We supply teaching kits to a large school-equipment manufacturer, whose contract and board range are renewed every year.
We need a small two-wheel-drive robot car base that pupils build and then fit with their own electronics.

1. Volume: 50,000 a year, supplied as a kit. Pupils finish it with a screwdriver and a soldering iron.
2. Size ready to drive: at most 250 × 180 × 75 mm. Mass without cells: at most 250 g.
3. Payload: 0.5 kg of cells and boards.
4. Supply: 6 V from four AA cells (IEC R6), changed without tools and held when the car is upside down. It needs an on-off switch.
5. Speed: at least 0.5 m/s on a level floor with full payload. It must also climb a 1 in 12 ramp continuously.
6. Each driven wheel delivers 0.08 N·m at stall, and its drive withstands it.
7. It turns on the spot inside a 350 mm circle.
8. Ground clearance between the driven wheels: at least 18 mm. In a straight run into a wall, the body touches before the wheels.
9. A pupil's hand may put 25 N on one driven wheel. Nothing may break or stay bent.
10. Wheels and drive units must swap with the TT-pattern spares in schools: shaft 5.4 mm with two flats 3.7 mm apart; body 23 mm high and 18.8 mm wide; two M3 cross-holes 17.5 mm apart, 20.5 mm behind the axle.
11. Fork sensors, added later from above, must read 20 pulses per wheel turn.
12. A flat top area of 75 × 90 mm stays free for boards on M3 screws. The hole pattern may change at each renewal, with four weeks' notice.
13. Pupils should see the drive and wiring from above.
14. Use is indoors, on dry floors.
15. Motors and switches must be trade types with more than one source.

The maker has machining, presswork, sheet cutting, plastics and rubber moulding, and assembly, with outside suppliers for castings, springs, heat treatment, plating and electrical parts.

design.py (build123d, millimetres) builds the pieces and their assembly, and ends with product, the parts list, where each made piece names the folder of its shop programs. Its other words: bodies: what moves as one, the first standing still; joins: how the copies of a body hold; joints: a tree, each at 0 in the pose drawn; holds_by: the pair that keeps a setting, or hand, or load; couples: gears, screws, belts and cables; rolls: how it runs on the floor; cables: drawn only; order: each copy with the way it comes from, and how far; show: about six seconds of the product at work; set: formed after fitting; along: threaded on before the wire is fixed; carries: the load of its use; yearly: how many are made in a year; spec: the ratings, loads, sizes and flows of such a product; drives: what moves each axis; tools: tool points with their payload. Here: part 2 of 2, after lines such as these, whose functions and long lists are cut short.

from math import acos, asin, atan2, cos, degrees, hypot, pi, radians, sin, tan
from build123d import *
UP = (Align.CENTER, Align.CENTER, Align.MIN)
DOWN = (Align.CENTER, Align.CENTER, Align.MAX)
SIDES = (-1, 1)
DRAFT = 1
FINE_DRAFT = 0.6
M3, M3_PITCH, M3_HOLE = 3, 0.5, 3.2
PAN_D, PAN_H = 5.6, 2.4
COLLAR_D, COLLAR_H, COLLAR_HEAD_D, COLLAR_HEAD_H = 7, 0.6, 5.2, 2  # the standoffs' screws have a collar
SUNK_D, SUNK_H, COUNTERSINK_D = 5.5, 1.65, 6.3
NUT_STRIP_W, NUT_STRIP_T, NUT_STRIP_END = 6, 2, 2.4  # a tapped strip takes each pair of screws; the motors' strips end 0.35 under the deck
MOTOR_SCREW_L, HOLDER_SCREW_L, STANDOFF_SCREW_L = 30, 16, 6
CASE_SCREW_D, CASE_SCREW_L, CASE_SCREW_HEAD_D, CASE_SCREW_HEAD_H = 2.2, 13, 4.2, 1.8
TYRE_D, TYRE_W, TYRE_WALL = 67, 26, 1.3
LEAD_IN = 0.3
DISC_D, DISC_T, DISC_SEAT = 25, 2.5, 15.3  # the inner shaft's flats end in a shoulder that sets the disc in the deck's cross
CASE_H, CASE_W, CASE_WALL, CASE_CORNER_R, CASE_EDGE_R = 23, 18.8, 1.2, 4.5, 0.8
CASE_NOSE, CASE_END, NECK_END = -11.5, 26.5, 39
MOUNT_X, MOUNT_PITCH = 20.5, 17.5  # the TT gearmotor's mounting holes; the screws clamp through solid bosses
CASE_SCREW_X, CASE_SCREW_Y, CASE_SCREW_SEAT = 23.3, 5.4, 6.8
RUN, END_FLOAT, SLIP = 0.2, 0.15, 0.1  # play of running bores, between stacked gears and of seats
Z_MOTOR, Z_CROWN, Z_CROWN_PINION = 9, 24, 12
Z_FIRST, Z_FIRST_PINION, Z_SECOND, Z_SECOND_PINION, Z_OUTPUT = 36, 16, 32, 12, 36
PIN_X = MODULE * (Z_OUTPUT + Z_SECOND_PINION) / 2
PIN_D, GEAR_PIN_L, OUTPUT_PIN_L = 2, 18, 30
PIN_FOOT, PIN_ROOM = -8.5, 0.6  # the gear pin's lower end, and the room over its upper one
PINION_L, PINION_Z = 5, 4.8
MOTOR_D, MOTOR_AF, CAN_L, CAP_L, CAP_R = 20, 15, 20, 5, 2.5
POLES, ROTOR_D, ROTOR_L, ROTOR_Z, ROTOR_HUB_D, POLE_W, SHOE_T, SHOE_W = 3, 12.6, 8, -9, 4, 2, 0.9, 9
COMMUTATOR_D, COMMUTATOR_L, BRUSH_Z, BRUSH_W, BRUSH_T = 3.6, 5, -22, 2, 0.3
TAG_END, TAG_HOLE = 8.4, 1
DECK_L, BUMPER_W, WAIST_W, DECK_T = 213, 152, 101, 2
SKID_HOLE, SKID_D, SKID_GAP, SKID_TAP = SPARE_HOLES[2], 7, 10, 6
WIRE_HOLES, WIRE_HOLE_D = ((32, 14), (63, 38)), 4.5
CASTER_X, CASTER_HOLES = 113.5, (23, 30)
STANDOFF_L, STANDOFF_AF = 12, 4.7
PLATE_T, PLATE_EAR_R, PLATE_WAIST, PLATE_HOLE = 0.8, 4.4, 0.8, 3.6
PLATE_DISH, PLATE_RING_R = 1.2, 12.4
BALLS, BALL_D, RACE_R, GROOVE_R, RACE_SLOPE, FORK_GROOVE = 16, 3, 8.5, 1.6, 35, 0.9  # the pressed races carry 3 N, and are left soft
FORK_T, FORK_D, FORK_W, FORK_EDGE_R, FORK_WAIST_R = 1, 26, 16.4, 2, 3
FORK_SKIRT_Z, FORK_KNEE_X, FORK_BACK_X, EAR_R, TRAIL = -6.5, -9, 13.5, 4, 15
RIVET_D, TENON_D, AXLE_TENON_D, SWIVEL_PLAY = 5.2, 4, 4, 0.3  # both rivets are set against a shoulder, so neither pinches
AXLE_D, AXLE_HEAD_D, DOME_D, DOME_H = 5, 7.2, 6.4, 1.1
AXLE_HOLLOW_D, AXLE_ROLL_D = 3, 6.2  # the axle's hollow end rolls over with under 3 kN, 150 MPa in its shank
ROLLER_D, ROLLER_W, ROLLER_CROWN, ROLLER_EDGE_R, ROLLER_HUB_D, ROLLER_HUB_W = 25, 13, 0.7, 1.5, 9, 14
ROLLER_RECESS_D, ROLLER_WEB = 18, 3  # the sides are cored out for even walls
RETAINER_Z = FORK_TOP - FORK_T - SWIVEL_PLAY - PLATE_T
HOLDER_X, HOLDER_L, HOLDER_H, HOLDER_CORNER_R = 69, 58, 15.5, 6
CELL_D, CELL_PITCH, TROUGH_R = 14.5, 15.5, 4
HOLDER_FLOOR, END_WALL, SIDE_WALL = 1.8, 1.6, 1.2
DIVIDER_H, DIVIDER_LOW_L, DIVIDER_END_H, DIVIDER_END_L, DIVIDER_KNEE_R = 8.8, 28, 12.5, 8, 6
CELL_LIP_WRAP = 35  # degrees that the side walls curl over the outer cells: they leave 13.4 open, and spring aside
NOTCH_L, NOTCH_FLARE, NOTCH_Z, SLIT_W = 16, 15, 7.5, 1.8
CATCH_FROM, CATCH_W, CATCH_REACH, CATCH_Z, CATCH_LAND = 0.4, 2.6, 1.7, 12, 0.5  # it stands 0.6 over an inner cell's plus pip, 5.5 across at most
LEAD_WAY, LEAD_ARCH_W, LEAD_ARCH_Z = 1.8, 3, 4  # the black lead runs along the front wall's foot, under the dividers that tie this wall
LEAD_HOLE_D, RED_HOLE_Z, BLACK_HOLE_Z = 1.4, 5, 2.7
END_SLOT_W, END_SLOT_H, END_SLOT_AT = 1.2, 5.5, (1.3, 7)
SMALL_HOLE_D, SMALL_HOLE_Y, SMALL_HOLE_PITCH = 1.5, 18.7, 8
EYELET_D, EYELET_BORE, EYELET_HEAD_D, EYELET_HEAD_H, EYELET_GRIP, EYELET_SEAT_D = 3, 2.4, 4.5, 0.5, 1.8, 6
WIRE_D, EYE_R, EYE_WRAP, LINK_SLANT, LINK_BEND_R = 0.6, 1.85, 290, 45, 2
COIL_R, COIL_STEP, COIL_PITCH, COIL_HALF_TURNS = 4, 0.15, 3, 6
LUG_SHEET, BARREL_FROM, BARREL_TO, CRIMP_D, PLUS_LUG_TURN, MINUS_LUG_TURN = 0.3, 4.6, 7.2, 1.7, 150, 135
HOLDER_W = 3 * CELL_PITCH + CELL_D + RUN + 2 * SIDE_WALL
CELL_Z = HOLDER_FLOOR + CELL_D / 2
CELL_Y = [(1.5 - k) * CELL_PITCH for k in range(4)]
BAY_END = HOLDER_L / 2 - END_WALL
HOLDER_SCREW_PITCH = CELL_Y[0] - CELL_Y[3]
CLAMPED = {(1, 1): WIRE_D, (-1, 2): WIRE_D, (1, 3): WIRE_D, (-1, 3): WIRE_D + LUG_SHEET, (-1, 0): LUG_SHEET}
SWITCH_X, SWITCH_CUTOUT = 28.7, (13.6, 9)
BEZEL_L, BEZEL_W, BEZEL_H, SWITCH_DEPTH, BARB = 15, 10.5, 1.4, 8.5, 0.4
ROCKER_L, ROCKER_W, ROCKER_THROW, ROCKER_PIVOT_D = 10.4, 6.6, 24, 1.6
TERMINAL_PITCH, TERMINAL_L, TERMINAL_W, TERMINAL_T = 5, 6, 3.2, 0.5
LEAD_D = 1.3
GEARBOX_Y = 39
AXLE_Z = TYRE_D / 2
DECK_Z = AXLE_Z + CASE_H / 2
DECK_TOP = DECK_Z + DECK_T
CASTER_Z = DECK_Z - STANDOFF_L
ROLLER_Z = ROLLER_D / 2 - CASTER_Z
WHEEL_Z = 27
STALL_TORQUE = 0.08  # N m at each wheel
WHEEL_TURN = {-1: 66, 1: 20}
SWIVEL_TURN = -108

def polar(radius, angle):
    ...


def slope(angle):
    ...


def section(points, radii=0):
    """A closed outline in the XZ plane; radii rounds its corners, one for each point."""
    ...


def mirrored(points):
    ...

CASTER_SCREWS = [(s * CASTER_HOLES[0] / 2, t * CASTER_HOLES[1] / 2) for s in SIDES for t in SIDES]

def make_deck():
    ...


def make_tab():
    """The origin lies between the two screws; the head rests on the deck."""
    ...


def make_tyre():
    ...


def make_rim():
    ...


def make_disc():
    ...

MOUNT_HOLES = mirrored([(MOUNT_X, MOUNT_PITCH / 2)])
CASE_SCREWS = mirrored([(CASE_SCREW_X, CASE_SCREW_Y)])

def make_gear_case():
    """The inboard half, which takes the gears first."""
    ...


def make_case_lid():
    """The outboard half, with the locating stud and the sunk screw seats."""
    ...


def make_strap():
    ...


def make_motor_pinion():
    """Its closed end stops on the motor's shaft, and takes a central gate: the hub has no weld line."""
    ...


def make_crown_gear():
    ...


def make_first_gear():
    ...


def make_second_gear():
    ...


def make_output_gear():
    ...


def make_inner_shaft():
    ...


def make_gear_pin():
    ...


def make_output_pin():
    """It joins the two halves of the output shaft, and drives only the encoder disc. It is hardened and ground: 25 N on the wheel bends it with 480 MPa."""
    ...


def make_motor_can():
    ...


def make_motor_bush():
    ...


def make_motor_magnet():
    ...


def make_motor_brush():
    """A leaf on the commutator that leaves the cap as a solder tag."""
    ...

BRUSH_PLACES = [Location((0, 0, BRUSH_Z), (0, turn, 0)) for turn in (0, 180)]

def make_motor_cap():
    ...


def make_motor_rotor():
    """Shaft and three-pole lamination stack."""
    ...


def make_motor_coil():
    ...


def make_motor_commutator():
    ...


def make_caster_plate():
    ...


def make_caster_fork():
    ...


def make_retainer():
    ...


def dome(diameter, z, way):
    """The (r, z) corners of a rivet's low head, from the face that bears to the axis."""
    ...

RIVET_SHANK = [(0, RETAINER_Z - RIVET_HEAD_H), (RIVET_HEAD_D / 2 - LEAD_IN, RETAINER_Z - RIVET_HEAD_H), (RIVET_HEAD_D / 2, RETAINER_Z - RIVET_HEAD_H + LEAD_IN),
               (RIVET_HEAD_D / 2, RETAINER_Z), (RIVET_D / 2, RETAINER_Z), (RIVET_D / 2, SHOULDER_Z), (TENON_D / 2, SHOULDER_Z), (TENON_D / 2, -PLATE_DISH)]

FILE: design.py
AXLE_SHANK = [*dome(AXLE_HEAD_D, -FORK_W / 2, -1)[::-1], (AXLE_D / 2, -FORK_W / 2), (AXLE_D / 2, FORK_W / 2 - FORK_T), (AXLE_TENON_D / 2, FORK_W / 2 - FORK_T), (AXLE_TENON_D / 2, FORK_W / 2)]
AXLE_HOLLOW = [(AXLE_HOLLOW_D / 2, FORK_W / 2), (AXLE_HOLLOW_D / 2, (FORK_W - FORK_T) / 2), (0, FORK_W / 2 - FORK_T)]


def make_swivel_rivet():
    with BuildPart() as rivet:
        revolve(section(RIVET_SHANK + dome(DOME_D, -PLATE_DISH, 1)), Axis.Z)
    return rivet.part


def make_roller_axle():
    """A semi-tubular shouldered rivet, as set: its hollow end is rolled back onto the fork's ear."""
    roll, wall = (AXLE_ROLL_D - AXLE_HOLLOW_D) / 4, (AXLE_TENON_D - AXLE_HOLLOW_D) / 2
    with BuildPart() as axle:
        revolve(section(AXLE_SHANK + AXLE_HOLLOW), Axis.Z)
        with BuildSketch(Plane.XZ):
            with Locations((AXLE_ROLL_D / 2 - roll, FORK_W / 2)):
                Circle(roll)
                Circle(roll - wall, mode=Mode.SUBTRACT)
                Rectangle(2 * roll, roll, align=DOWN[1:], mode=Mode.SUBTRACT)
        revolve(axis=Axis.Z)
    return axle.part


def make_roller():
    edge, half, hole = ROLLER_D / 2 - ROLLER_CROWN, ROLLER_W / 2, (AXLE_D + RUN) / 2
    lean = (half - ROLLER_WEB / 2) * slope(2 * DRAFT)
    with BuildPart() as roller:
        with BuildSketch(Plane.XZ) as outline:
            with BuildLine():
                ThreePointArc((edge, -half), (ROLLER_D / 2, 0), (edge, half))
                for s in SIDES:
                    Polyline((edge, s * half), (ROLLER_RECESS_D / 2, s * half), (ROLLER_RECESS_D / 2 - lean, s * ROLLER_WEB / 2), (ROLLER_HUB_D / 2 + lean, s * ROLLER_WEB / 2),
                             (ROLLER_HUB_D / 2, s * ROLLER_HUB_W / 2), (hole, s * ROLLER_HUB_W / 2))
                Line((hole, -ROLLER_HUB_W / 2), (hole, ROLLER_HUB_W / 2))
            make_face()
            fillet(outline.vertices().group_by(Axis.X)[-1], ROLLER_EDGE_R)
            fillet(outline.vertices().filter_by(lambda v: 0.1 < abs(v.Y) < ROLLER_WEB), ROLLER_WEB / 3)
        revolve(axis=Axis.Z)
    return roller.part


def make_ball():
    with BuildPart() as ball:
        Sphere(BALL_D / 2)
    return ball.part


def make_standoff():
    with BuildPart() as standoff:
        with BuildSketch():
            RegularPolygon(STANDOFF_AF / 2, 6, major_radius=False)
            Circle(M3 / 2, mode=Mode.SUBTRACT)
        extrude(amount=STANDOFF_L)
        add(chamfered_round(STANDOFF_AF, STANDOFF_L), mode=Mode.INTERSECT)
    return standoff.part


def chamfered_round(across, length):
    """The 30 degree cones that take the corners off both ends of a hexagon."""
    flat, reach = (across - SLIP) / 2, across * 0.6
    drop = (reach - flat) * slope(30)
    with BuildPart() as blank:
        revolve(section([(0, 0), (flat, 0), (reach, drop), (reach, length - drop), (flat, length), (0, length)]), Axis.Z)
    return blank.part


# Cell holder: the origin is the middle of its underside

def end_wall_x(z):
    """The end walls' inner faces lean out by the draft."""
    return BAY_END + (z - CELL_Z) * slope(FINE_DRAFT)


def troughs(radius):
    """The four bays in section, open above the dividers; the side walls end level with the cells' axes."""
    with BuildSketch(Plane.YZ) as bays:
        for y in CELL_Y:
            low, high = ((CELL_D + RUN) / 2 + (z - CELL_Z) * slope(FINE_DRAFT) for z in (HOLDER_FLOOR, HOLDER_H))
            add(Plane.XZ.to_local_coords(section([(y - low, HOLDER_FLOOR), (y + low, HOLDER_FLOOR), (y + high, HOLDER_H), (y - high, HOLDER_H)], [radius, radius, 0, 0])))
        with Locations((0, DIVIDER_END_H)):
            Rectangle(2 * HOLDER_W, HOLDER_H, align=UP[1:])
        with Locations(*[(s * (CELL_Y[0] + CELL_D / 2), CELL_Z) for s in SIDES]):
            Rectangle(CELL_D, HOLDER_H, align=UP[1:])
    return bays.sketch


def cell_lips():
    """The side walls' upper parts, which curl over the outer cells."""
    inner, outer = (CELL_D + RUN) / 2, HOLDER_W / 2 + (HOLDER_H - CELL_Z) * slope(FINE_DRAFT) - CELL_Y[0]
    with BuildPart() as lips:
        with BuildSketch(Plane.YZ):
            with Locations((CELL_Y[0], CELL_Z)):
                Circle(outer)
                Circle(inner, mode=Mode.SUBTRACT)
                Polygon((0, 0), (CELL_D, 0), polar(CELL_D, CELL_LIP_WRAP), align=None, mode=Mode.INTERSECT)
        extrude(amount=BAY_END - SLIT_W / 2, both=True)
        mirror(about=Plane.XZ)
    return lips.part


CATCHES = {1: CELL_Y[1] - CATCH_FROM - CATCH_W / 2, -1: CELL_Y[2] - CATCH_FROM - CATCH_W / 2}  # end wall: y


def catches():
    """A ramp over the plus end of each inner cell, beside the link's wire: the pip slides down it and springs in under it"""
    nose, back = BAY_END - CATCH_REACH, BAY_END + END_WALL / 2
    ramp = [(nose, CATCH_Z), (back, CATCH_Z), (back, HOLDER_H), (BAY_END + END_WALL / 4, HOLDER_H), (nose, CATCH_Z + CATCH_LAND)]
    with BuildPart() as ramps:
        for end, y in CATCHES.items():
            with BuildPart():
                with BuildSketch(Plane.XY.offset(CATCH_Z)), Locations((end * BAY_END, y)):
                    Rectangle(END_WALL + 2 * CATCH_REACH, CATCH_W)
                extrude(amount=HOLDER_H - CATCH_Z, taper=FINE_DRAFT)
                extrude(section([(end * x, z) for x, z in ramp]), HOLDER_W, both=True, mode=Mode.INTERSECT)
    return ramps.part


def lip_shadows():
    """The room under the four lips, level with the cells' axes."""
    inner, start, end = (CELL_D + RUN) / 2, NOTCH_L / 2, BAY_END - SLIT_W
    overhang = inner - polar(inner, CELL_LIP_WRAP)[0] + RUN
    with BuildSketch(Plane.XY.offset(CELL_Z)) as outline:
        with GridLocations(start + end, 2 * (CELL_Y[0] + inner) - overhang, 2, 2):
            Rectangle(end - start, overhang)
    return outline.sketch


def floor_cores():
    """Openings up through the floor, which form the undersides of lips and catches and the arches in the dividers"""
    with BuildPart() as cores:
        extrude(lip_shadows(), -CELL_Z, taper=-FINE_DRAFT)
        with BuildSketch(Plane.XY.offset(CATCH_Z)):
            with Locations(*[(end * (end_wall_x(CATCH_Z) - (CATCH_REACH + SLIP) / 2), y) for end, y in CATCHES.items()]):
                Rectangle(CATCH_REACH + SLIP, CATCH_W + SLIP)
        extrude(amount=-CATCH_Z, taper=-FINE_DRAFT)
        with BuildSketch(Plane.XY.offset(LEAD_ARCH_Z)):
            with Locations((-end_wall_x(LEAD_ARCH_Z), 0)), GridLocations(0, CELL_PITCH, 1, len(CELL_Y) - 1):
                Rectangle(LEAD_WAY, LEAD_ARCH_W, align=(Align.MIN, Align.CENTER))
        extrude(amount=-LEAD_ARCH_Z, taper=-FINE_DRAFT)
    return cores.part


def end_openings(end):
    """What pierces the front (-1) or rear (1) wall: the eyelets' holes, with seats that give all of them one grip, and in front a slot and two small holes."""
    depth = END_WALL + RUN
    with BuildPart() as holes:
        for cell, y in enumerate(CELL_Y):
            with Locations(Plane((end * HOLDER_L / 2, y, CELL_Z), z_dir=(-end, 0, 0))):
                Cylinder((EYELET_D + RUN) / 2, depth, align=UP)
                Cylinder(EYELET_SEAT_D / 2, END_WALL + CLAMPED.get((end, cell), WIRE_D) - EYELET_GRIP, align=UP)
        if end < 0:
            with BuildSketch(Plane.YZ.offset(-HOLDER_L / 2)):
                with Locations(END_SLOT_AT):
                    Rectangle(END_SLOT_W, END_SLOT_H)
                with Locations((SMALL_HOLE_Y, CELL_Z)), GridLocations(0, SMALL_HOLE_PITCH, 1, 2):
                    Circle(SMALL_HOLE_D / 2)
            extrude(amount=depth)
    return holes.part


def lead_holes():
    """A close hole for each lead in the right wall"""
    with BuildPart() as holes:
        with BuildSketch(Plane.XZ.offset(-HOLDER_W / 2)):
            with Locations(*[(LEAD_WAY / 2 - BAY_END, z) for z in (RED_HOLE_Z, BLACK_HOLE_Z)]):
                Circle(LEAD_HOLE_D / 2)
        extrude(amount=SIDE_WALL + RUN, both=True)
    return holes.part


def make_holder():
    foot, top = end_wall_x(0), end_wall_x(2 * HOLDER_H)
    with BuildPart() as tray:
        with BuildSketch(Plane.YZ) as end:
            Trapezoid(HOLDER_W + 2 * HOLDER_H * slope(FINE_DRAFT), HOLDER_H, 90 - FINE_DRAFT, align=UP[1:])
            fillet(end.vertices().group_by(Axis.Y)[-1], HOLDER_CORNER_R)
        extrude(amount=HOLDER_L / 2, both=True)
        # Four troughs between the end walls
        with BuildPart(mode=Mode.SUBTRACT):
            extrude(troughs(TROUGH_R), HOLDER_L, both=True)
            extrude(section([(-foot, 0), (foot, 0), (top, 2 * HOLDER_H), (-top, 2 * HOLDER_H)]), 2 * HOLDER_W, both=True, mode=Mode.INTERSECT)
        # The dividers are low between their ends
        low, high = DIVIDER_LOW_L / 2, BAY_END - DIVIDER_END_L
        extrude(section([(-low, DIVIDER_H), (low, DIVIDER_H), (high, DIVIDER_END_H), (-high, DIVIDER_END_H)], [DIVIDER_KNEE_R, DIVIDER_KNEE_R, 0, 0]),
                CELL_Y[0], both=True, mode=Mode.SUBTRACT)
        # At the front wall the troughs are square, for lugs and leads
        with BuildPart(mode=Mode.SUBTRACT):
            extrude(troughs(0), -HOLDER_L)
            extrude(section([(-foot, 0), (LEAD_WAY - foot, 0), (LEAD_WAY + top - 2 * foot, 2 * HOLDER_H), (-top, 2 * HOLDER_H)]), 2 * HOLDER_W, both=True, mode=Mode.INTERSECT)
        # A finger notch and two slits part each side wall into two springy lips
        add(cell_lips())
        rise, root = HOLDER_H - NOTCH_Z, end_wall_x(NOTCH_Z)
        with BuildSketch(Plane.XZ.offset(-CELL_Y[0])) as gaps:
            with Locations((0, NOTCH_Z)):
                Trapezoid(NOTCH_L + 2 * rise * slope(NOTCH_FLARE), rise, 90 - NOTCH_FLARE, rotation=180, align=DOWN[1:])
            fillet(gaps.vertices().group_by(Axis.Y)[0], SLIT_W)
            for s in SIDES:
                slit = [(s * (root - SLIT_W), NOTCH_Z), (s * root, NOTCH_Z), (s * end_wall_x(HOLDER_H), HOLDER_H), (s * (root - SLIT_W - rise * slope(2 * DRAFT)), HOLDER_H)]
                Polygon(*slit[::s], align=None)
        right = extrude(amount=-CELL_D, mode=Mode.SUBTRACT)
        mirror(right, Plane.XZ, mode=Mode.SUBTRACT)
        add(catches())
        add([floor_cores(), lead_holes(), *map(end_openings, SIDES)], mode=Mode.SUBTRACT)
        with Locations(*[(0, y, HOLDER_FLOOR) for y in (CELL_Y[0], CELL_Y[3])]):
            CounterSinkHole(M3_HOLE / 2, COUNTERSINK_D / 2, HOLDER_FLOOR, 90)
    return tray.part


# Contacts: z stands out from the end wall, along the cell. The holder is empty, so the springs stand at their free length
# of 9.6; the longest cell presses each down to 3.2, with about 8 N.

COIL = [(COIL_R, 0), *[(COIL_R - k * COIL_STEP, COIL_PITCH) for k in range(1, COIL_HALF_TURNS + 1)], (COIL_R - (COIL_HALF_TURNS + 3) * COIL_STEP, 0)]  # radius and pitch of each half turn
LINK_RISE = (COIL_R - EYE_R * cos(radians(LINK_SLANT)) - LINK_BEND_R * (1 - cos(radians(LINK_SLANT)))) / sin(radians(LINK_SLANT))
LINK_RUN = CELL_PITCH + (EYE_R - LINK_BEND_R) * sin(radians(LINK_SLANT)) - LINK_RISE * cos(radians(LINK_SLANT))
SPIRAL_R = (EYE_R + COIL_R) / 2


def contact_spring(lead_in):
    """The wire of the lead-in, and on from the top of the base turn the conical coil, in half turns."""
    with BuildPart() as spring:
        with BuildLine() as path:
            add(lead_in.moved(Location((0, 0, WIRE_D / 2))).edges())
            start, heading = Vector(0, COIL_R, WIRE_D / 2), Vector(-1, 0, 0)
            for k, (radius, pitch) in enumerate(COIL):
                centre = start - Vector(0, (-1) ** k * radius, 0)
                points = [centre + Vector(*polar(radius, 90 + 180 * k + 30 * step), pitch * step / 12) for step in range(7)]
                onward = (pitch + COIL[min(k + 1, len(COIL) - 1)][1]) / 2
                leaving = Vector((-1) ** k * 2 * pi * radius, 0, onward).normalized()
                Spline(*points, tangents=[heading, leaving], tangent_scalars=[1, 1])
                start, heading = points[-1], leaving
        with BuildSketch(Plane(path.wire() @ 0, z_dir=path.wire() % 0)):
            Circle(WIRE_D / 2)
        sweep(path=path.wire())
    return spring.part


def make_link_spring():
    """One wire: an eye under the next cell's eyelet, a link, and the minus spring."""
    with BuildLine() as link:
        eye = CenterArc((CELL_PITCH, 0), EYE_R, 90 - LINK_SLANT - EYE_WRAP, EYE_WRAP)
        rise = PolarLine(eye @ 1, LINK_RISE, 180 - LINK_SLANT)
        bend = JernArc(rise @ 1, rise % 1, LINK_BEND_R, LINK_SLANT)
        Line(bend @ 1, (0, COIL_R))
    return contact_spring(link.line)


def make_front_link_spring():
    """The link of the other hand: at the front wall too it passes over the divider."""
    with BuildPart() as spring:
        mirror(make_link_spring(), Plane.XZ)
    return spring.part


def make_end_spring():
    """The last minus spring, with its eye in the middle of its base."""
    with BuildLine() as spiral:
        CenterArc((0, 0), EYE_R, 90, 180)
        CenterArc((0, SPIRAL_R - EYE_R), SPIRAL_R, 270, 180)
    return contact_spring(spiral.line)


def make_eyelet():
    """As set: its roll bears on the wire or lug at z = 0, and its head lies in a seat outside the end wall."""
    hole, shank, head = EYELET_BORE / 2, EYELET_D / 2, EYELET_HEAD_D / 2
    low, round_r = -EYELET_GRIP - EYELET_HEAD_H, EYELET_HEAD_H * 0.8
    with BuildPart() as eyelet:
        revolve(section([(hole, low), (head, low), (head, -EYELET_GRIP), (shank, -EYELET_GRIP), (shank, 0), (head, 0), (head, EYELET_HEAD_H), (hole, EYELET_HEAD_H)],
                        [round_r, round_r, 0, 0, 0, 0, round_r, round_r]), Axis.Z)
    return eyelet.part


def make_crimp_lug():
    """A ring under the eyelet; its barrel is crimped on the lead's strands and insulation beforehand, and takes the lead's pull"""
    with BuildPart() as lug:
        with BuildSketch():
            Circle(EYELET_HEAD_D / 2 + RUN)
            Rectangle(BARREL_TO, LEAD_D, align=(Align.MIN, Align.CENTER))
            Circle((EYELET_D + SLIP) / 2, mode=Mode.SUBTRACT)
        extrude(amount=LUG_SHEET)
        with Locations(Plane((BARREL_TO, 0, LEAD_WAY / 2), z_dir=(-1, 0, 0))):
            Cylinder(CRIMP_D / 2, BARREL_TO - BARREL_FROM, align=UP)
            Cylinder(LEAD_D / 2, LEAD_D, align=UP, mode=Mode.SUBTRACT)
    return lug.part


# The bought switch: z = 0 is the panel's face; its contact and over-centre spring are left out

def make_switch_body():
    length, width = (size - RUN for size in SWITCH_CUTOUT)
    with BuildPart() as body:
        Box(BEZEL_L, BEZEL_W, BEZEL_H, align=UP)
        chamfer(body.faces().sort_by(Axis.Z)[-1].edges(), BEZEL_H / 3)
        Box(length, width, SWITCH_DEPTH, align=DOWN)
        for s in SIDES:
            barb = [(s * length / 2, -DECK_T), (s * (SWITCH_CUTOUT[0] / 2 + BARB), -DECK_T), (s * length / 2, 1 - SWITCH_DEPTH)]
            extrude(section(barb), width / 4, both=True)
        with Locations((0, 0, BEZEL_H)):
            Box(ROCKER_L + 1, ROCKER_W + RUN, SWITCH_DEPTH, align=DOWN, mode=Mode.SUBTRACT)
        Cylinder((ROCKER_PIVOT_D + SLIP) / 2, width - 1, rotation=(90, 0, 0), mode=Mode.SUBTRACT)
    return body.part


def make_switch_rocker():
    top, half = BEZEL_H + 1.4, ROCKER_L / 2
    with BuildPart() as rocker:
        with BuildSketch(Plane.XZ):
            with BuildLine():
                ThreePointArc((-half, top + 0.4), (0, top - 0.4), (half, top + 0.4))
                Polyline((half, top + 0.4), (half, -1), (-half, -1), (-half, top + 0.4))
            make_face()
        extrude(amount=ROCKER_W / 2, both=True)
        Cylinder(ROCKER_PIVOT_D / 2, SWITCH_CUTOUT[1] - 1.4, rotation=(90, 0, 0))
    return rocker.part


def make_switch_terminal():
    with BuildPart() as terminal:
        with BuildSketch(Plane.YZ) as blade:
            Rectangle(TERMINAL_W, TERMINAL_L, align=DOWN[1:])
            fillet(blade.vertices().group_by(Axis.Y)[0], TERMINAL_W / 3)
            with Locations((0, TERMINAL_W * 0.7 - TERMINAL_L)):
                SlotOverall(TERMINAL_W * 0.9, TERMINAL_W / 2, rotation=90, mode=Mode.SUBTRACT)
        extrude(amount=TERMINAL_T / 2, both=True)
    return terminal.part


# Screws, nut strips and skids

def cross_recess(z, width):
    with BuildPart() as recess:
        with BuildSketch(Plane.XY.offset(z)):
            Rectangle(width, width / 4)
            Rectangle(width / 4, width)
        extrude(amount=-width / 2)
        with Locations((0, 0, z)):
            Cone(width / 6, width / 2, width / 2, align=DOWN, mode=Mode.INTERSECT)
    return recess.part


def pan_screw(diameter, length, head_d, head_h, point):
    r, tip = diameter / 2, min(point, diameter * 0.4)
    with BuildPart() as screw:
        revolve(section([(0, -length), (r - tip, -length), (r, point - length), (r, 0), (head_d / 2, 0), (head_d / 2, head_h), (0, head_h)],
                        [0, 0, 0, 0, 0, head_h * 0.55, 0]), Axis.Z)
        add(cross_recess(head_h, diameter), mode=Mode.SUBTRACT)
    return screw.part


def make_motor_screw():
    return pan_screw(M3, MOTOR_SCREW_L, PAN_D, PAN_H, LEAD_IN)


def make_standoff_screw():
    with BuildPart() as screw:
        add(pan_screw(M3, STANDOFF_SCREW_L, COLLAR_HEAD_D, COLLAR_HEAD_H, LEAD_IN))
        with BuildSketch():
            Circle(COLLAR_D / 2)
            Circle(COLLAR_HEAD_D / 2 - LEAD_IN, mode=Mode.SUBTRACT)
        extrude(amount=COLLAR_H)
        fillet(screw.edges().filter_by(GeomType.CIRCLE).group_by(Edge.radius)[-1].sort_by(Axis.Z)[-1], COLLAR_H / 2)
    return screw.part


def make_case_screw():
    return pan_screw(CASE_SCREW_D, CASE_SCREW_L, CASE_SCREW_HEAD_D, CASE_SCREW_HEAD_H, CASE_SCREW_D * 0.8)


def make_holder_screw():
    with BuildPart() as screw:
        revolve(section([(0, -HOLDER_SCREW_L), (M3 / 2 - LEAD_IN, -HOLDER_SCREW_L), (M3 / 2, LEAD_IN - HOLDER_SCREW_L), (M3 / 2, -SUNK_H),
                         (SUNK_D / 2, (SUNK_D - M3) / 2 - SUNK_H), (SUNK_D / 2, 0), (0, 0)]), Axis.Z)
        add(cross_recess(0, M3), mode=Mode.SUBTRACT)
    return screw.part


def nut_strip(pitch):
    """A strip along y with two tapped holes: two screws keep it from turning."""
    with BuildPart() as strip:
        with BuildSketch():
            RectangleRounded(NUT_STRIP_W, pitch + 2 * NUT_STRIP_END, 1)
            with GridLocations(0, pitch, 1, 2):
                Circle(M3 / 2, mode=Mode.SUBTRACT)
        extrude(amount=NUT_STRIP_T)
    return strip.part


def make_motor_nut_strip():
    return nut_strip(MOUNT_PITCH)


def make_holder_nut_strip():
    return nut_strip(HOLDER_SCREW_PITCH)


def make_skid():
    """A post with a rounded foot; z = 0 is its top, under the deck."""
    r, foot = SKID_D / 2, SKID_GAP - DECK_Z
    with BuildPart() as skid:
        revolve(section([(0, foot), (r, foot), (r, 0), (0, 0)], [0, r - LEAD_IN, 0, 0]), Axis.Z)
        Cylinder(M3 / 2, SKID_TAP, align=DOWN, mode=Mode.SUBTRACT)
    return skid.part


# Places. The two gearmotors are alike: side -1 is the left one, and the right one is turned over about x.

def gearbox(side):
    return Location((0, side * GEARBOX_Y, AXLE_Z), (-90 * side, 0, 0))


def motor(side):
    return gearbox(side) * Plane((CASE_END, 0, 0), x_dir=(0, 1, 0), z_dir=(-1, 0, 0)).location


def meshed(turn, teeth, mate, toward):
    """The angle of a mate that lies in the direction toward, with its teeth in the gaps of the turned gear."""
    return toward + 180 + 180 / mate - (turn - toward) * teeth / mate


def train(side):
    """The places of the output shaft, the second, first and crown gears, and the rotor."""
    second = meshed(WHEEL_TURN[side], Z_OUTPUT, Z_SECOND_PINION, 0)
    first = meshed(second, Z_SECOND, Z_FIRST_PINION, 180)
    crown = meshed(first, Z_FIRST, Z_CROWN_PINION, 0)
    rotor = 90 + 180 / Z_MOTOR - crown * Z_CROWN / Z_MOTOR
    return {"output": gearbox(side) * Rot(Z=WHEEL_TURN[side]), "second": gearbox(side) * Pos(PIN_X) * Rot(Z=second), "first": gearbox(side) * Rot(Z=first),
            "crown": gearbox(side) * Pos(PIN_X) * Rot(Z=crown), "rotor": motor(side) * Rot(Z=rotor)}


def contact(end, cell):
    """On the inside of the front (-1) or rear (1) wall of the holder, at a cell's axis."""
    return HOLDER * Plane((end * BAY_END, CELL_Y[cell], CELL_Z), x_dir=(0, -1, 0), z_dir=(-end, 0, 0)).location


TRAINS = [train(s) for s in SIDES]
HOLDER = Location((HOLDER_X, 0, DECK_TOP))
PLUS_LUG, MINUS_LUG = contact(-1, 0) * Rot(Z=PLUS_LUG_TURN), contact(-1, 3) * Rot(Z=MINUS_LUG_TURN)
SWITCH = Location((SWITCH_X, 0, DECK_TOP))
CASTER = Location((CASTER_X, 0, CASTER_Z))
FORK = CASTER * Rot(Z=SWIVEL_TURN)
ROLLER = FORK * Location((TRAIL, 0, ROLLER_Z), (90, 0, 0))
FLIP = Rot(X=180)
SKIDS = mirrored([SKID_HOLE])
TAB_OUT = CASE_W / 2 + DECK_T
TABS = [Location((MOUNT_X, s * GEARBOX_Y + t * s * (TAB_OUT - DECK_T / 2) + DECK_T / 2, AXLE_Z), (90, 0, 0)) for s in SIDES for t in SIDES]

if __name__ == "__main__":
    tab, rim, tyre, disc, strap = make_tab(), make_rim(), make_tyre(), make_disc(), make_strap()
    gear_case, case_lid, case_screw = make_gear_case(), make_case_lid(), make_case_screw()
    motor_pinion, crown_gear, first_gear, second_gear = make_motor_pinion(), make_crown_gear(), make_first_gear(), make_second_gear()
    output_gear, inner_shaft, output_pin, gear_pin = make_output_gear(), make_inner_shaft(), make_output_pin(), make_gear_pin()
    can, cap, bush, magnet, brush = make_motor_can(), make_motor_cap(), make_motor_bush(), make_motor_magnet(), make_motor_brush()
    rotor, coil, commutator = make_motor_rotor(), make_motor_coil(), make_motor_commutator()
    motor_screw, standoff_screw, holder_screw, motor_nut_strip = make_motor_screw(), make_standoff_screw(), make_holder_screw(), make_motor_nut_strip()
    standoff, skid, ball, terminal = make_standoff(), make_skid(), make_ball(), make_switch_terminal()
    link_spring, eyelet, lug = make_link_spring(), make_eyelet(), make_crimp_lug()
    assembly = Compound(children=[
        Location((0, 0, DECK_Z)) * make_deck(),  # Deck-1
        *[place * tab for place in TABS],  # Motor tab
        *[gearbox(s) * gear_case for s in SIDES],  # Gear case
        *[gearbox(s) * case_lid for s in SIDES],  # Case lid
        *[gearbox(s) * Pos(x, y, CASE_SCREW_SEAT) * case_screw for s in SIDES for x, y in CASE_SCREWS],  # Case screw
        *[gearbox(s) * strap for s in SIDES],  # Motor strap
        *[gearbox(s) * Pos(PIN_X, 0, PIN_FOOT) * gear_pin for s in SIDES],  # Gear pin
        *[t["crown"] * crown_gear for t in TRAINS],  # Crown gear
        *[t["first"] * first_gear for t in TRAINS],  # First gear
        *[t["second"] * second_gear for t in TRAINS],  # Second gear
        *[t["output"] * output_gear for t in TRAINS],  # Output gear
        *[t["output"] * FLIP * inner_shaft for t in TRAINS],  # Inner shaft
        *[t["output"] * Pos(Z=-OUTPUT_PIN_L / 2) * output_pin for t in TRAINS],  # Output pin
        *[t["output"] * Pos(Z=-DISC_SEAT - DISC_T) * disc for t in TRAINS],  # Encoder disc
        *[t["output"] * Pos(Z=WHEEL_Z) * rim for t in TRAINS],  # Rim
        *[t["output"] * Pos(Z=WHEEL_Z) * tyre for t in TRAINS],  # Tyre
        *[t["rotor"] * Pos(Z=PINION_Z) * motor_pinion for t in TRAINS],  # Motor pinion
        *[t["rotor"] * rotor for t in TRAINS],  # Motor rotor
        *[t["rotor"] * Rot(Z=k * 360 / POLES) * coil for t in TRAINS for k in range(POLES)],  # Motor coil
        *[t["rotor"] * commutator for t in TRAINS],  # Motor commutator
        *[motor(s) * can for s in SIDES],  # Motor can
        *[motor(s) * cap for s in SIDES],  # Motor end cap
        *[motor(s) * bush for s in SIDES],  # Motor bush
        *[motor(s) * Rot(Z=turn) * magnet for s in SIDES for turn in (0, 180)],  # Motor magnet
        *[motor(s) * place * brush for s in SIDES for place in BRUSH_PLACES],  # Motor brush
        *[gearbox(s) * Pos(x, y, TAB_OUT) * motor_screw for s in SIDES for x, y in MOUNT_HOLES],  # Motor screw
        *[gearbox(s) * Pos(MOUNT_X, 0, -TAB_OUT - NUT_STRIP_T) * motor_nut_strip for s in SIDES],  # Motor nut strip
        CASTER * make_caster_plate(),  # Caster plate-1
        *[CASTER * Pos(*polar(RACE_R, k * 360 / BALLS), -PLATE_T - BALL_D / 2) * ball for k in range(BALLS)],  # Ball
        CASTER * make_swivel_rivet(),  # Swivel rivet-1
        CASTER * Pos(Z=RETAINER_Z) * make_retainer(),  # Retainer-1
        FORK * make_caster_fork(),  # Caster fork-1
        ROLLER * make_roller_axle(),  # Roller axle-1
        ROLLER * make_roller(),  # Roller-1
        *[CASTER * Pos(x, y) * standoff for x, y in CASTER_SCREWS],  # Standoff
        *[CASTER * Pos(x, y, -PLATE_T) * FLIP * standoff_screw for x, y in CASTER_SCREWS],  # Standoff screw
        *[CASTER * Pos(x, y, STANDOFF_L + DECK_T) * standoff_screw for x, y in CASTER_SCREWS],  # Standoff screw
        *[Location((x, y, DECK_Z)) * skid for x, y in SKIDS],  # Skid
        *[Location((x, y, DECK_TOP)) * standoff_screw for x, y in SKIDS],  # Standoff screw
        HOLDER * make_holder(),  # Cell holder-1
        *[contact(1, cell) * link_spring for cell in (0, 2)],  # Link spring
        contact(-1, 1) * make_front_link_spring(),  # Front link spring-1
        contact(-1, 3) * Pos(Z=LUG_SHEET) * make_end_spring(),  # End spring-1
        *[place * lug for place in (MINUS_LUG, PLUS_LUG)],  # Crimp lug
        *[contact(end, cell) * Pos(Z=height) * eyelet for (end, cell), height in CLAMPED.items()],  # Eyelet
        *[HOLDER * Pos(0, y, HOLDER_FLOOR) * holder_screw for y in (CELL_Y[0], CELL_Y[3])],  # Holder screw
        HOLDER * Pos(0, 0, -DECK_T - NUT_STRIP_T) * make_holder_nut_strip(),  # Holder nut strip-1
        SWITCH * make_switch_body(),  # Switch body-1
        SWITCH * Rot(Y=-ROCKER_THROW / 2) * make_switch_rocker(),  # Switch rocker-1
        *[SWITCH * Pos(s * TERMINAL_PITCH / 2, 0, -SWITCH_DEPTH) * terminal for s in SIDES],  # Switch terminal
    ])


def point(place, x=0, y=0, z=0):
    return [round(v, 3) for v in (place * Pos(x, y, z)).position]


def way(place, x=0, y=0, z=0):
    return [round(v, 4) for v in (place * Pos(x, y, z)).position - place.position]


def copies(name, first, count=1):
    return [f"{name}-{first + k}" for k in range(count)]


def made(name, material, finish, **more):
    return {name: {"folder": name.lower().replace(" ", "_"), "material": material, "finish": finish, **more}}


def lead(finish, *points):
    """A wire through the points, heading at each from the one before to the one after."""
    spots = [Vector(p) for p in points]
    ways = [((b - p).normalized() + (p - a).normalized()) if a != p != b else b - a for a, p, b in zip(spots[:1] + spots, spots, spots[1:] + spots[-1:])]
    return {"d": LEAD_D, "finish": finish, "through": [["chassis", [round(v, 2) for v in p], [round(v, 3) for v in w.normalized()]] for p, w in zip(spots, ways)]}


def drive_unit(side):
    """Bodies, joins, joints, couples and steps of assembly of one gearmotor with its wheel."""
    n, name, case = SIDES.index(side) + 1, {-1: "left", 1: "right"}[side], gearbox(side)
    own = lambda piece, count=1: copies(piece, (n - 1) * count + 1, count)
    one = lambda piece: own(piece)[0]
    out, inward, rear = way(case, z=1), way(case, z=-1), [1, 0, 0]
    armature = own("Motor rotor") + own("Motor coil", POLES) + own("Motor commutator")
    stator = own("Motor can") + own("Motor end cap") + own("Motor bush") + own("Motor magnet", 2) + own("Motor brush", 2)
    hinge = lambda part, at, axis: {"name": f"{name} {part}", "type": "hinge", "on": "chassis", "moves": f"{name} {part}", "at": at, "axis": axis}
    mesh = lambda part, drive, ratio, a, b: {"follows": f"{name} {part}", "drive": f"{name} {drive}", "ratio": ratio, "between": [one(a), one(b)]}
    put = lambda pieces, source, travel: {"put": pieces, "from": source, "travel": travel}
    return {
        "bodies": {f"{name} wheel": [one(p) for p in ("Output gear", "Output pin", "Inner shaft", "Encoder disc", "Rim", "Tyre")],
                   f"{name} second gear": own("Second gear"), f"{name} first gear": own("First gear"), f"{name} crown gear": own("Crown gear"),
                   f"{name} rotor": armature + own("Motor pinion")},
        "joins": [[one(a), one(b), how] for a, b, how in (
            ("Motor pinion", "Motor rotor", "press"), ("Gear pin", "Gear case", "press"), ("Output pin", "Inner shaft", "press"), ("Output pin", "Output gear", "press"),
            ("Encoder disc", "Inner shaft", "press"), ("Rim", "Output gear", "press"), ("Tyre", "Rim", "snap"), ("Motor strap", "Gear case", "snap"), ("Motor strap", "Case lid", "snap"))],
        "joints": [hinge("wheel", point(case), out), hinge("second gear", point(case, PIN_X), out), hinge("first gear", point(case), out),
                   hinge("crown gear", point(case, PIN_X), out), hinge("rotor", point(case, CASE_END), rear)],
        "couples": [mesh("second gear", "wheel", -Z_OUTPUT / Z_SECOND_PINION, "Second gear", "Output gear"),
                    mesh("first gear", "second gear", -Z_SECOND / Z_FIRST_PINION, "First gear", "Second gear"),
                    mesh("crown gear", "first gear", -Z_FIRST / Z_CROWN_PINION, "Crown gear", "First gear"),
                    mesh("rotor", "crown gear", Z_CROWN / Z_MOTOR, "Motor pinion", "Crown gear")],
        # 2.6 mN m at stall and 9,600 rpm free on 6 V, through 48 to 1 at 65%: 0.7 m/s. Rated is what it bears for good, at 0.5 A.
        "drives": [{"joint": f"{name} wheel", "by": [one("Motor can"), one("Motor rotor")], "rated": 0.025, "peak": STALL_TORQUE, "speed": 1200, "brake": False}],
        "groups": [
            {"group": f"{name} motor", "steps": [{"put": stator + armature}, put(own("Motor pinion"), [-1, 0, 0], 10)]},
            {"group": f"{name} shaft", "steps": [{"put": own("Inner shaft")}, put(own("Output pin"), out, 10)]},
            {"group": f"{name} gearmotor", "steps": [
                {"put": own("Gear case")}, put(own("Gear pin"), out, 15), put([f"@{name} shaft"], out, 25), put(own("Crown gear"), out, 20),
                put(own("First gear"), out, 25), put([f"@{name} motor"], out, 25), put(own("Second gear"), out, 15), put(own("Output gear"), out, 15),
                put(own("Case lid"), out, 22), put(own("Case screw", 2), out, 18), put(own("Motor strap"), rear, 30), put(own("Encoder disc"), inward, 8)]},
            {"group": f"{name} road wheel", "steps": [{"put": own("Rim")}, put(own("Tyre"), out, 30)]}],
        "mounting": [put(own("Motor tab", 2)[:1], [0, 0, 1], 35), put([f"@{name} gearmotor"], [0, 0, -1], 30), put(own("Motor tab", 2)[1:], out, 15),
                     put(own("Motor nut strip"), inward, 10), put(own("Motor screw", 2), out, 35)],
        "last": [put([f"@{name} road wheel"], out, 15)]}


def gathered(key):
    return [item for unit in UNITS for item in unit[key]]


def tag(side, upper):
    """The solder eye of a motor's upper (1) or lower (-1) tag."""
    return CASE_END - BRUSH_Z, side * (GEARBOX_Y - MOTOR_AF / 2 - BRUSH_T - LEAD_D / 2), AXLE_Z + upper * (TAG_END - TAG_HOLE)


def barrel(lug):
    """Where a lead starts in a lug's barrel, and where it leaves it."""
    return [point(lug, x, 0, LEAD_WAY / 2) for x in (BARREL_TO - LEAD_D, BARREL_TO)]


def m3(male, start, end, y=0):
    return [{"male": male, "d": M3, "pitch": M3_PITCH, "from": [0, y, start], "to": [0, y, end]}]


UNITS = [drive_unit(s) for s in SIDES]
YELLOW, WHITE, BLACK = "#f7dc12 plastic", "#f1eee4 plastic", "#18181a plastic"
RED_WIRE, BLACK_WIRE = "#c8323c plastic", "black plastic"
MOTOR = "brushed DC motor, size 130, 3 to 6 V, 9600 rpm, 1.2 A stalled"
LOCKED = "with nylon locking patch"  # PETG bears little preload, and liquid lockers can craze it
ROCKER_SWITCH = "rocker switch KCD11, on-off, 3 A"
LEAD_X, RED_Z, BLACK_Z = HOLDER_X - BAY_END + LEAD_WAY / 2, DECK_TOP + RED_HOLE_Z, DECK_TOP + BLACK_HOLE_Z
TERMINAL_Z = DECK_TOP - SWITCH_DEPTH - TERMINAL_L + TERMINAL_W * 0.7
TERMINALS = [(SWITCH_X + s * TERMINAL_PITCH / 2, 0, TERMINAL_Z) for s in SIDES]
(SWITCH_HOLE_X, SWITCH_HOLE_Y), ABOVE = WIRE_HOLES[0], [0, 0, 1]

product = {
    "name": "Two-wheel robot car chassis",
    "yearly": 50000,
    "pieces": {
        **made("Deck", "PETG", "clear"),
        **made("Motor tab", "PETG", "clear"),
        **made("Gear case", "ABS", YELLOW),
        **made("Case lid", "ABS", YELLOW),
        **made("Motor strap", "PP", "clear", flexible=True),
        **made("Motor pinion", "acetal (POM)", WHITE),
        **made("Crown gear", "PA6", WHITE),
        **made("First gear", "acetal (POM)", WHITE),
        **made("Second gear", "PA6", WHITE),
        **made("Output gear", "acetal (POM)", WHITE),
        **made("Inner shaft", "acetal (POM)", WHITE),
        **made("Output pin", "bolt steel 23MnB4", "steel"),
        **made("Encoder disc", "ABS", BLACK),
        **made("Rim", "ABS", YELLOW),
        **made("Tyre", "rubber NR", "black rubber"),

        **made("Caster plate", "steel DC01", "zinc steel"),
        **made("Caster fork", "steel DC01", "zinc steel"),
        **made("Retainer", "steel DC01", "zinc steel"),
        **made("Swivel rivet", "cold-heading steel C10C", "zinc steel", set=True),
        **made("Roller axle", "cold-heading steel C10C", "zinc steel", set=True),
        **made("Roller", "PP", WHITE),
        **made("Standoff", "brass C360", "brass", threads=m3(False, 0, STANDOFF_L)),
        **made("Skid", "acetal (POM)", WHITE, threads=m3(False, 0, -SKID_TAP)),
        **made("Motor nut strip", "steel DC01", "zinc steel", threads=m3(False, 0, NUT_STRIP_T, -MOUNT_PITCH / 2) + m3(False, 0, NUT_STRIP_T, MOUNT_PITCH / 2)),
        **made("Holder nut strip", "steel DC01", "zinc steel", threads=m3(False, 0, NUT_STRIP_T, -HOLDER_SCREW_PITCH / 2) + m3(False, 0, NUT_STRIP_T, HOLDER_SCREW_PITCH / 2)),
        **made("Cell holder", "PP", BLACK),
        **made("Link spring", "spring steel", "nickel", flexible=True),
        **made("Front link spring", "spring steel", "nickel", flexible=True),
        **made("End spring", "spring steel", "nickel", flexible=True),
        "Eyelet": {"bought": "tubular rivet DIN 7340 B 3x0.3x3.5, brass", "material": "brass C260", "finish": "brass", "grams": 0.12, "set": True},
        "Crimp lug": {"bought": "crimp ring terminal M3 for 24 AWG, brass", "material": "brass C260", "finish": "brass", "grams": 0.07},
        "Gear pin": {"bought": f"ISO2338 {PIN_D}x{GEAR_PIN_L}"},
        "Ball": {"bought": f"BALL {BALL_D}"},
        "Case screw": {"bought": f"TAPPING {CASE_SCREW_D}x{CASE_SCREW_L}"},
        "Motor screw": {"bought": f"ISO7045 M3x{MOTOR_SCREW_L} {LOCKED}", "finish": "zinc steel"},
        "Standoff screw": {"bought": f"pan head screw with cross recess and collar of {COLLAR_D}, M3x{STANDOFF_SCREW_L} {LOCKED}", "material": "steel", "finish": "zinc steel", "grams": 0.65,
                           "threads": m3(True, 0, -STANDOFF_SCREW_L)},
        "Holder screw": {"bought": f"countersunk screw with cross recess, ISO 7046 M3x{HOLDER_SCREW_L} {LOCKED}", "material": "steel", "finish": "zinc steel", "grams": 0.9,
                         "threads": m3(True, -SUNK_H, -HOLDER_SCREW_L)},
        "Motor can": {"bought": MOTOR, "material": "steel", "finish": "zinc steel", "grams": 5},
        "Motor end cap": {"bought": MOTOR, "material": "PA6", "finish": BLACK, "grams": 0.9},
        "Motor bush": {"bought": MOTOR, "material": "sintered bronze", "finish": "bronze", "grams": 0.2},
        "Motor magnet": {"bought": MOTOR, "material": "ferrite", "finish": "dark grey paint", "grams": 1.9},
        "Motor brush": {"bought": MOTOR, "material": "phosphor bronze", "finish": "brass", "grams": 0.08},
        "Motor rotor": {"bought": MOTOR, "material": "steel", "finish": "steel", "grams": 4.4},
        "Motor coil": {"bought": MOTOR, "material": "copper", "finish": "copper", "grams": 0.5},
        "Motor commutator": {"bought": MOTOR, "material": "copper", "finish": "copper", "grams": 0.15},
        "Switch body": {"bought": ROCKER_SWITCH, "material": "PA6", "finish": BLACK, "grams": 1},
        "Switch rocker": {"bought": ROCKER_SWITCH, "material": "PA6", "finish": BLACK, "grams": 0.3},
        "Switch terminal": {"bought": ROCKER_SWITCH, "material": "brass C260", "finish": "nickel", "grams": 0.06},
    },
    "bodies": {"chassis": ["Deck-1"], **UNITS[0]["bodies"], **UNITS[1]["bodies"],
               "fork": ["Caster fork-1", "Roller axle-1"], "roller": ["Roller-1"], "rocker": ["Switch rocker-1"]},
    "joins": [*gathered("joins"), ["Swivel rivet-1", "Caster plate-1", "stake"], ["Roller axle-1", "Caster fork-1", "stake"], ["Switch body-1", "Deck-1", "snap"],
              # The eyelets are rolled over
              *[[eyelet, "Cell holder-1", "stake"] for eyelet in copies("Eyelet", 1, 5)],
              *[[eyelet, held, "stake"] for eyelet, held in zip(copies("Eyelet", 1, 5), ["Link spring-1", "Front link spring-1", "Link spring-2", "End spring-1", "Crimp lug-2"])],
              ["Eyelet-4", "Crimp lug-1", "stake"]],
    "joints": [*gathered("joints"),
               {"name": "swivel", "type": "hinge", "on": "chassis", "moves": "fork", "at": point(CASTER), "axis": ABOVE},
               {"name": "roller", "type": "hinge", "on": "fork", "moves": "roller", "at": point(ROLLER), "axis": way(ROLLER, z=1)},
               {"name": "switch", "type": "hinge", "on": "chassis", "moves": "rocker", "at": point(SWITCH), "axis": [0, 1, 0], "range": [0, ROCKER_THROW],
                "holds_by": ["Switch rocker-1", "Switch body-1"]}],
    "couples": gathered("couples"),
    "drives": gathered("drives"),
    "rolls": {"along": [-1, 0, 0], "wheels": [["left wheel", "Tyre-1"], ["right wheel", "Tyre-2"], ["roller", "Roller-1"]]},
    "tools": [{"on": "Deck-1", "at": [SWITCH_X, 0, DECK_TOP], "payload_kg": 0.5}],
    "carries": [{"on": ["Deck-1"], "newtons": 5}],
    # One rail: 6 V from four alkaline AA cells in series, which the buyer puts in. It gives 0.5 A running, and 2.4 A at most with both motors
    # stalled; the wires are 24 AWG, the switch bears 3 A. A resettable fuse, 1.85 A, is crimped into the red lead beside the holder; it is part of the lead, and not drawn.
    # Plus: eyelet, crimp lug, red lead, front terminal of the switch, which is the stop; from its rear terminal a red wire to each motor's upper tag.
    # Minus: end spring, crimp lug, black lead, left motor's lower tag, and a black wire on to the right motor's lower tag.
    # The right motor is turned over, so both wheels run forward. The buyer adds the H-bridge and the fork sensors that read the discs.
    "cables": [
        lead(RED_WIRE, *barrel(PLUS_LUG), (LEAD_X, HOLDER_W / 2, RED_Z), (LEAD_X, HOLDER_W / 2 + 2, RED_Z), (47, 42, 53), (60, 47, 52), (85, 42, 50), (101, 32, 50),
             (109, 12, 50), (109, -14, 50), (99, -35, 50), (76, -45, 48.5), (52, -45, 48), (38, -42, 48), (SWITCH_HOLE_X + 1, -32, 50), (SWITCH_HOLE_X - 0.8, -20, 52),
             (SWITCH_HOLE_X - 0.8, -SWITCH_HOLE_Y, DECK_TOP), (SWITCH_HOLE_X - 1, -SWITCH_HOLE_Y + 0.5, DECK_Z - 3), (27, -7, TERMINAL_Z + 1), TERMINALS[0]),
        lead(BLACK_WIRE, *barrel(MINUS_LUG), *[(LEAD_X, y, BLACK_Z) for y in (LEAD_ARCH_W / 2 - CELL_PITCH, CELL_Y[2], CELL_PITCH, HOLDER_W / 2, HOLDER_W / 2 + 2)],
             (50, 39.5, 50), (78, 37, 51), (101, 34, 52), (113, 14, 52), (115, -8, 52), (106, -32, 52), (85, -43, 51), (60, -38, 50), (44, -36.5, 50), (SWITCH_HOLE_X + 4, -28, 51),
             (SWITCH_HOLE_X + 1.2, -19.5, 52), (SWITCH_HOLE_X + 0.9, -SWITCH_HOLE_Y, DECK_TOP), (SWITCH_HOLE_X + 1.5, -SWITCH_HOLE_Y - 0.5, DECK_Z - 4), (40, -20, 30), tag(-1, -1)),
        lead(RED_WIRE, TERMINALS[1], (34, -8, 36), (44, -20, 40), tag(-1, 1)),
        lead(RED_WIRE, TERMINALS[1], (34, 8, 36), (44, 20, 40), tag(1, 1)),
        lead(BLACK_WIRE, tag(-1, -1), (47, -18, 32), (45, 0, 40), (47, 18, 32), tag(1, -1)),
    ],
    "order": [
        *gathered("groups"),
        {"group": "caster top", "steps": [
            {"put": ["Caster plate-1"]}, {"put": copies("Standoff", 1, 4), "from": ABOVE, "travel": 5}, {"put": copies("Standoff screw", 1, 4), "from": [0, 0, -1], "travel": 10}]},
        {"group": "caster", "steps": [
            {"put": ["Swivel rivet-1"]}, {"put": ["Retainer-1"], "from": ABOVE, "travel": 8}, {"put": ["Caster fork-1"], "from": ABOVE, "travel": 28},
            {"put": copies("Ball", 1, BALLS), "from": ABOVE, "travel": 6}, {"put": ["@caster top"], "from": ABOVE, "travel": 10},
            {"put": ["Roller-1"], "from": [0, 0, -1], "travel": 20}, {"put": ["Roller axle-1"], "from": way(ROLLER, z=-1), "travel": 24}]},
        # The lugs come crimped on their leads, which are threaded out; the eyelets are set cold, and no iron comes near the tray
        {"group": "holder", "steps": [
            {"put": ["Cell holder-1"]}, {"put": copies("Crimp lug", 1, 2), "from": ABOVE, "travel": 18}, {"put": ["End spring-1"], "from": ABOVE, "travel": 18},
            {"put": copies("Link spring", 1, 2), "path": [[-CATCH_REACH - SLIP, 0, 0], [0, 0, 18]]}, {"put": ["Front link spring-1"], "path": [[CATCH_REACH + SLIP, 0, 0], [0, 0, 18]]},
            {"put": ["Eyelet-1", "Eyelet-3"], "from": [1, 0, 0], "travel": 6}, {"put": ["Eyelet-2", "Eyelet-4", "Eyelet-5"], "from": [-1, 0, 0], "travel": 6}]},
        {"put": ["Deck-1"]},
        {"put": copies("Skid", 1, 2), "from": [0, 0, -1], "travel": 10},
        {"put": copies("Standoff screw", 9, 2), "from": ABOVE, "travel": 10},
        *gathered("mounting"),
        {"put": ["@caster"], "from": [0, 0, -1], "travel": 15},
        {"put": copies("Standoff screw", 5, 4), "from": ABOVE, "travel": 10},
        {"put": ["@holder"], "from": ABOVE, "travel": 15},
        {"put": ["Holder nut strip-1"], "from": [0, 0, -1], "travel": 15},
        {"put": copies("Holder screw", 1, 2), "from": ABOVE, "travel": 32},
        {"put": ["Switch body-1", "Switch rocker-1", *copies("Switch terminal", 1, 2)], "from": ABOVE, "travel": 20},
        *gathered("last")],
    "show": [{"move": {"switch": ROCKER_THROW}, "seconds": 0.6},
             {"move": {"roll": 60, "swivel": -SWIVEL_TURN}, "seconds": 1.6},
             {"move": {"roll": 340}, "seconds": 3, "steady": True},
             {"move": {"roll": 360, "switch": 0}, "seconds": 0.6}],
    "spec": {"size": [DECK_L, 2 * (GEARBOX_Y + WHEEL_Z) + TYRE_W, TYRE_D], "grams": 241, "volts": 6,
             "loads": [{"joint": drive["joint"], "newton_metres": STALL_TORQUE} for drive in gathered("drives")]},
}
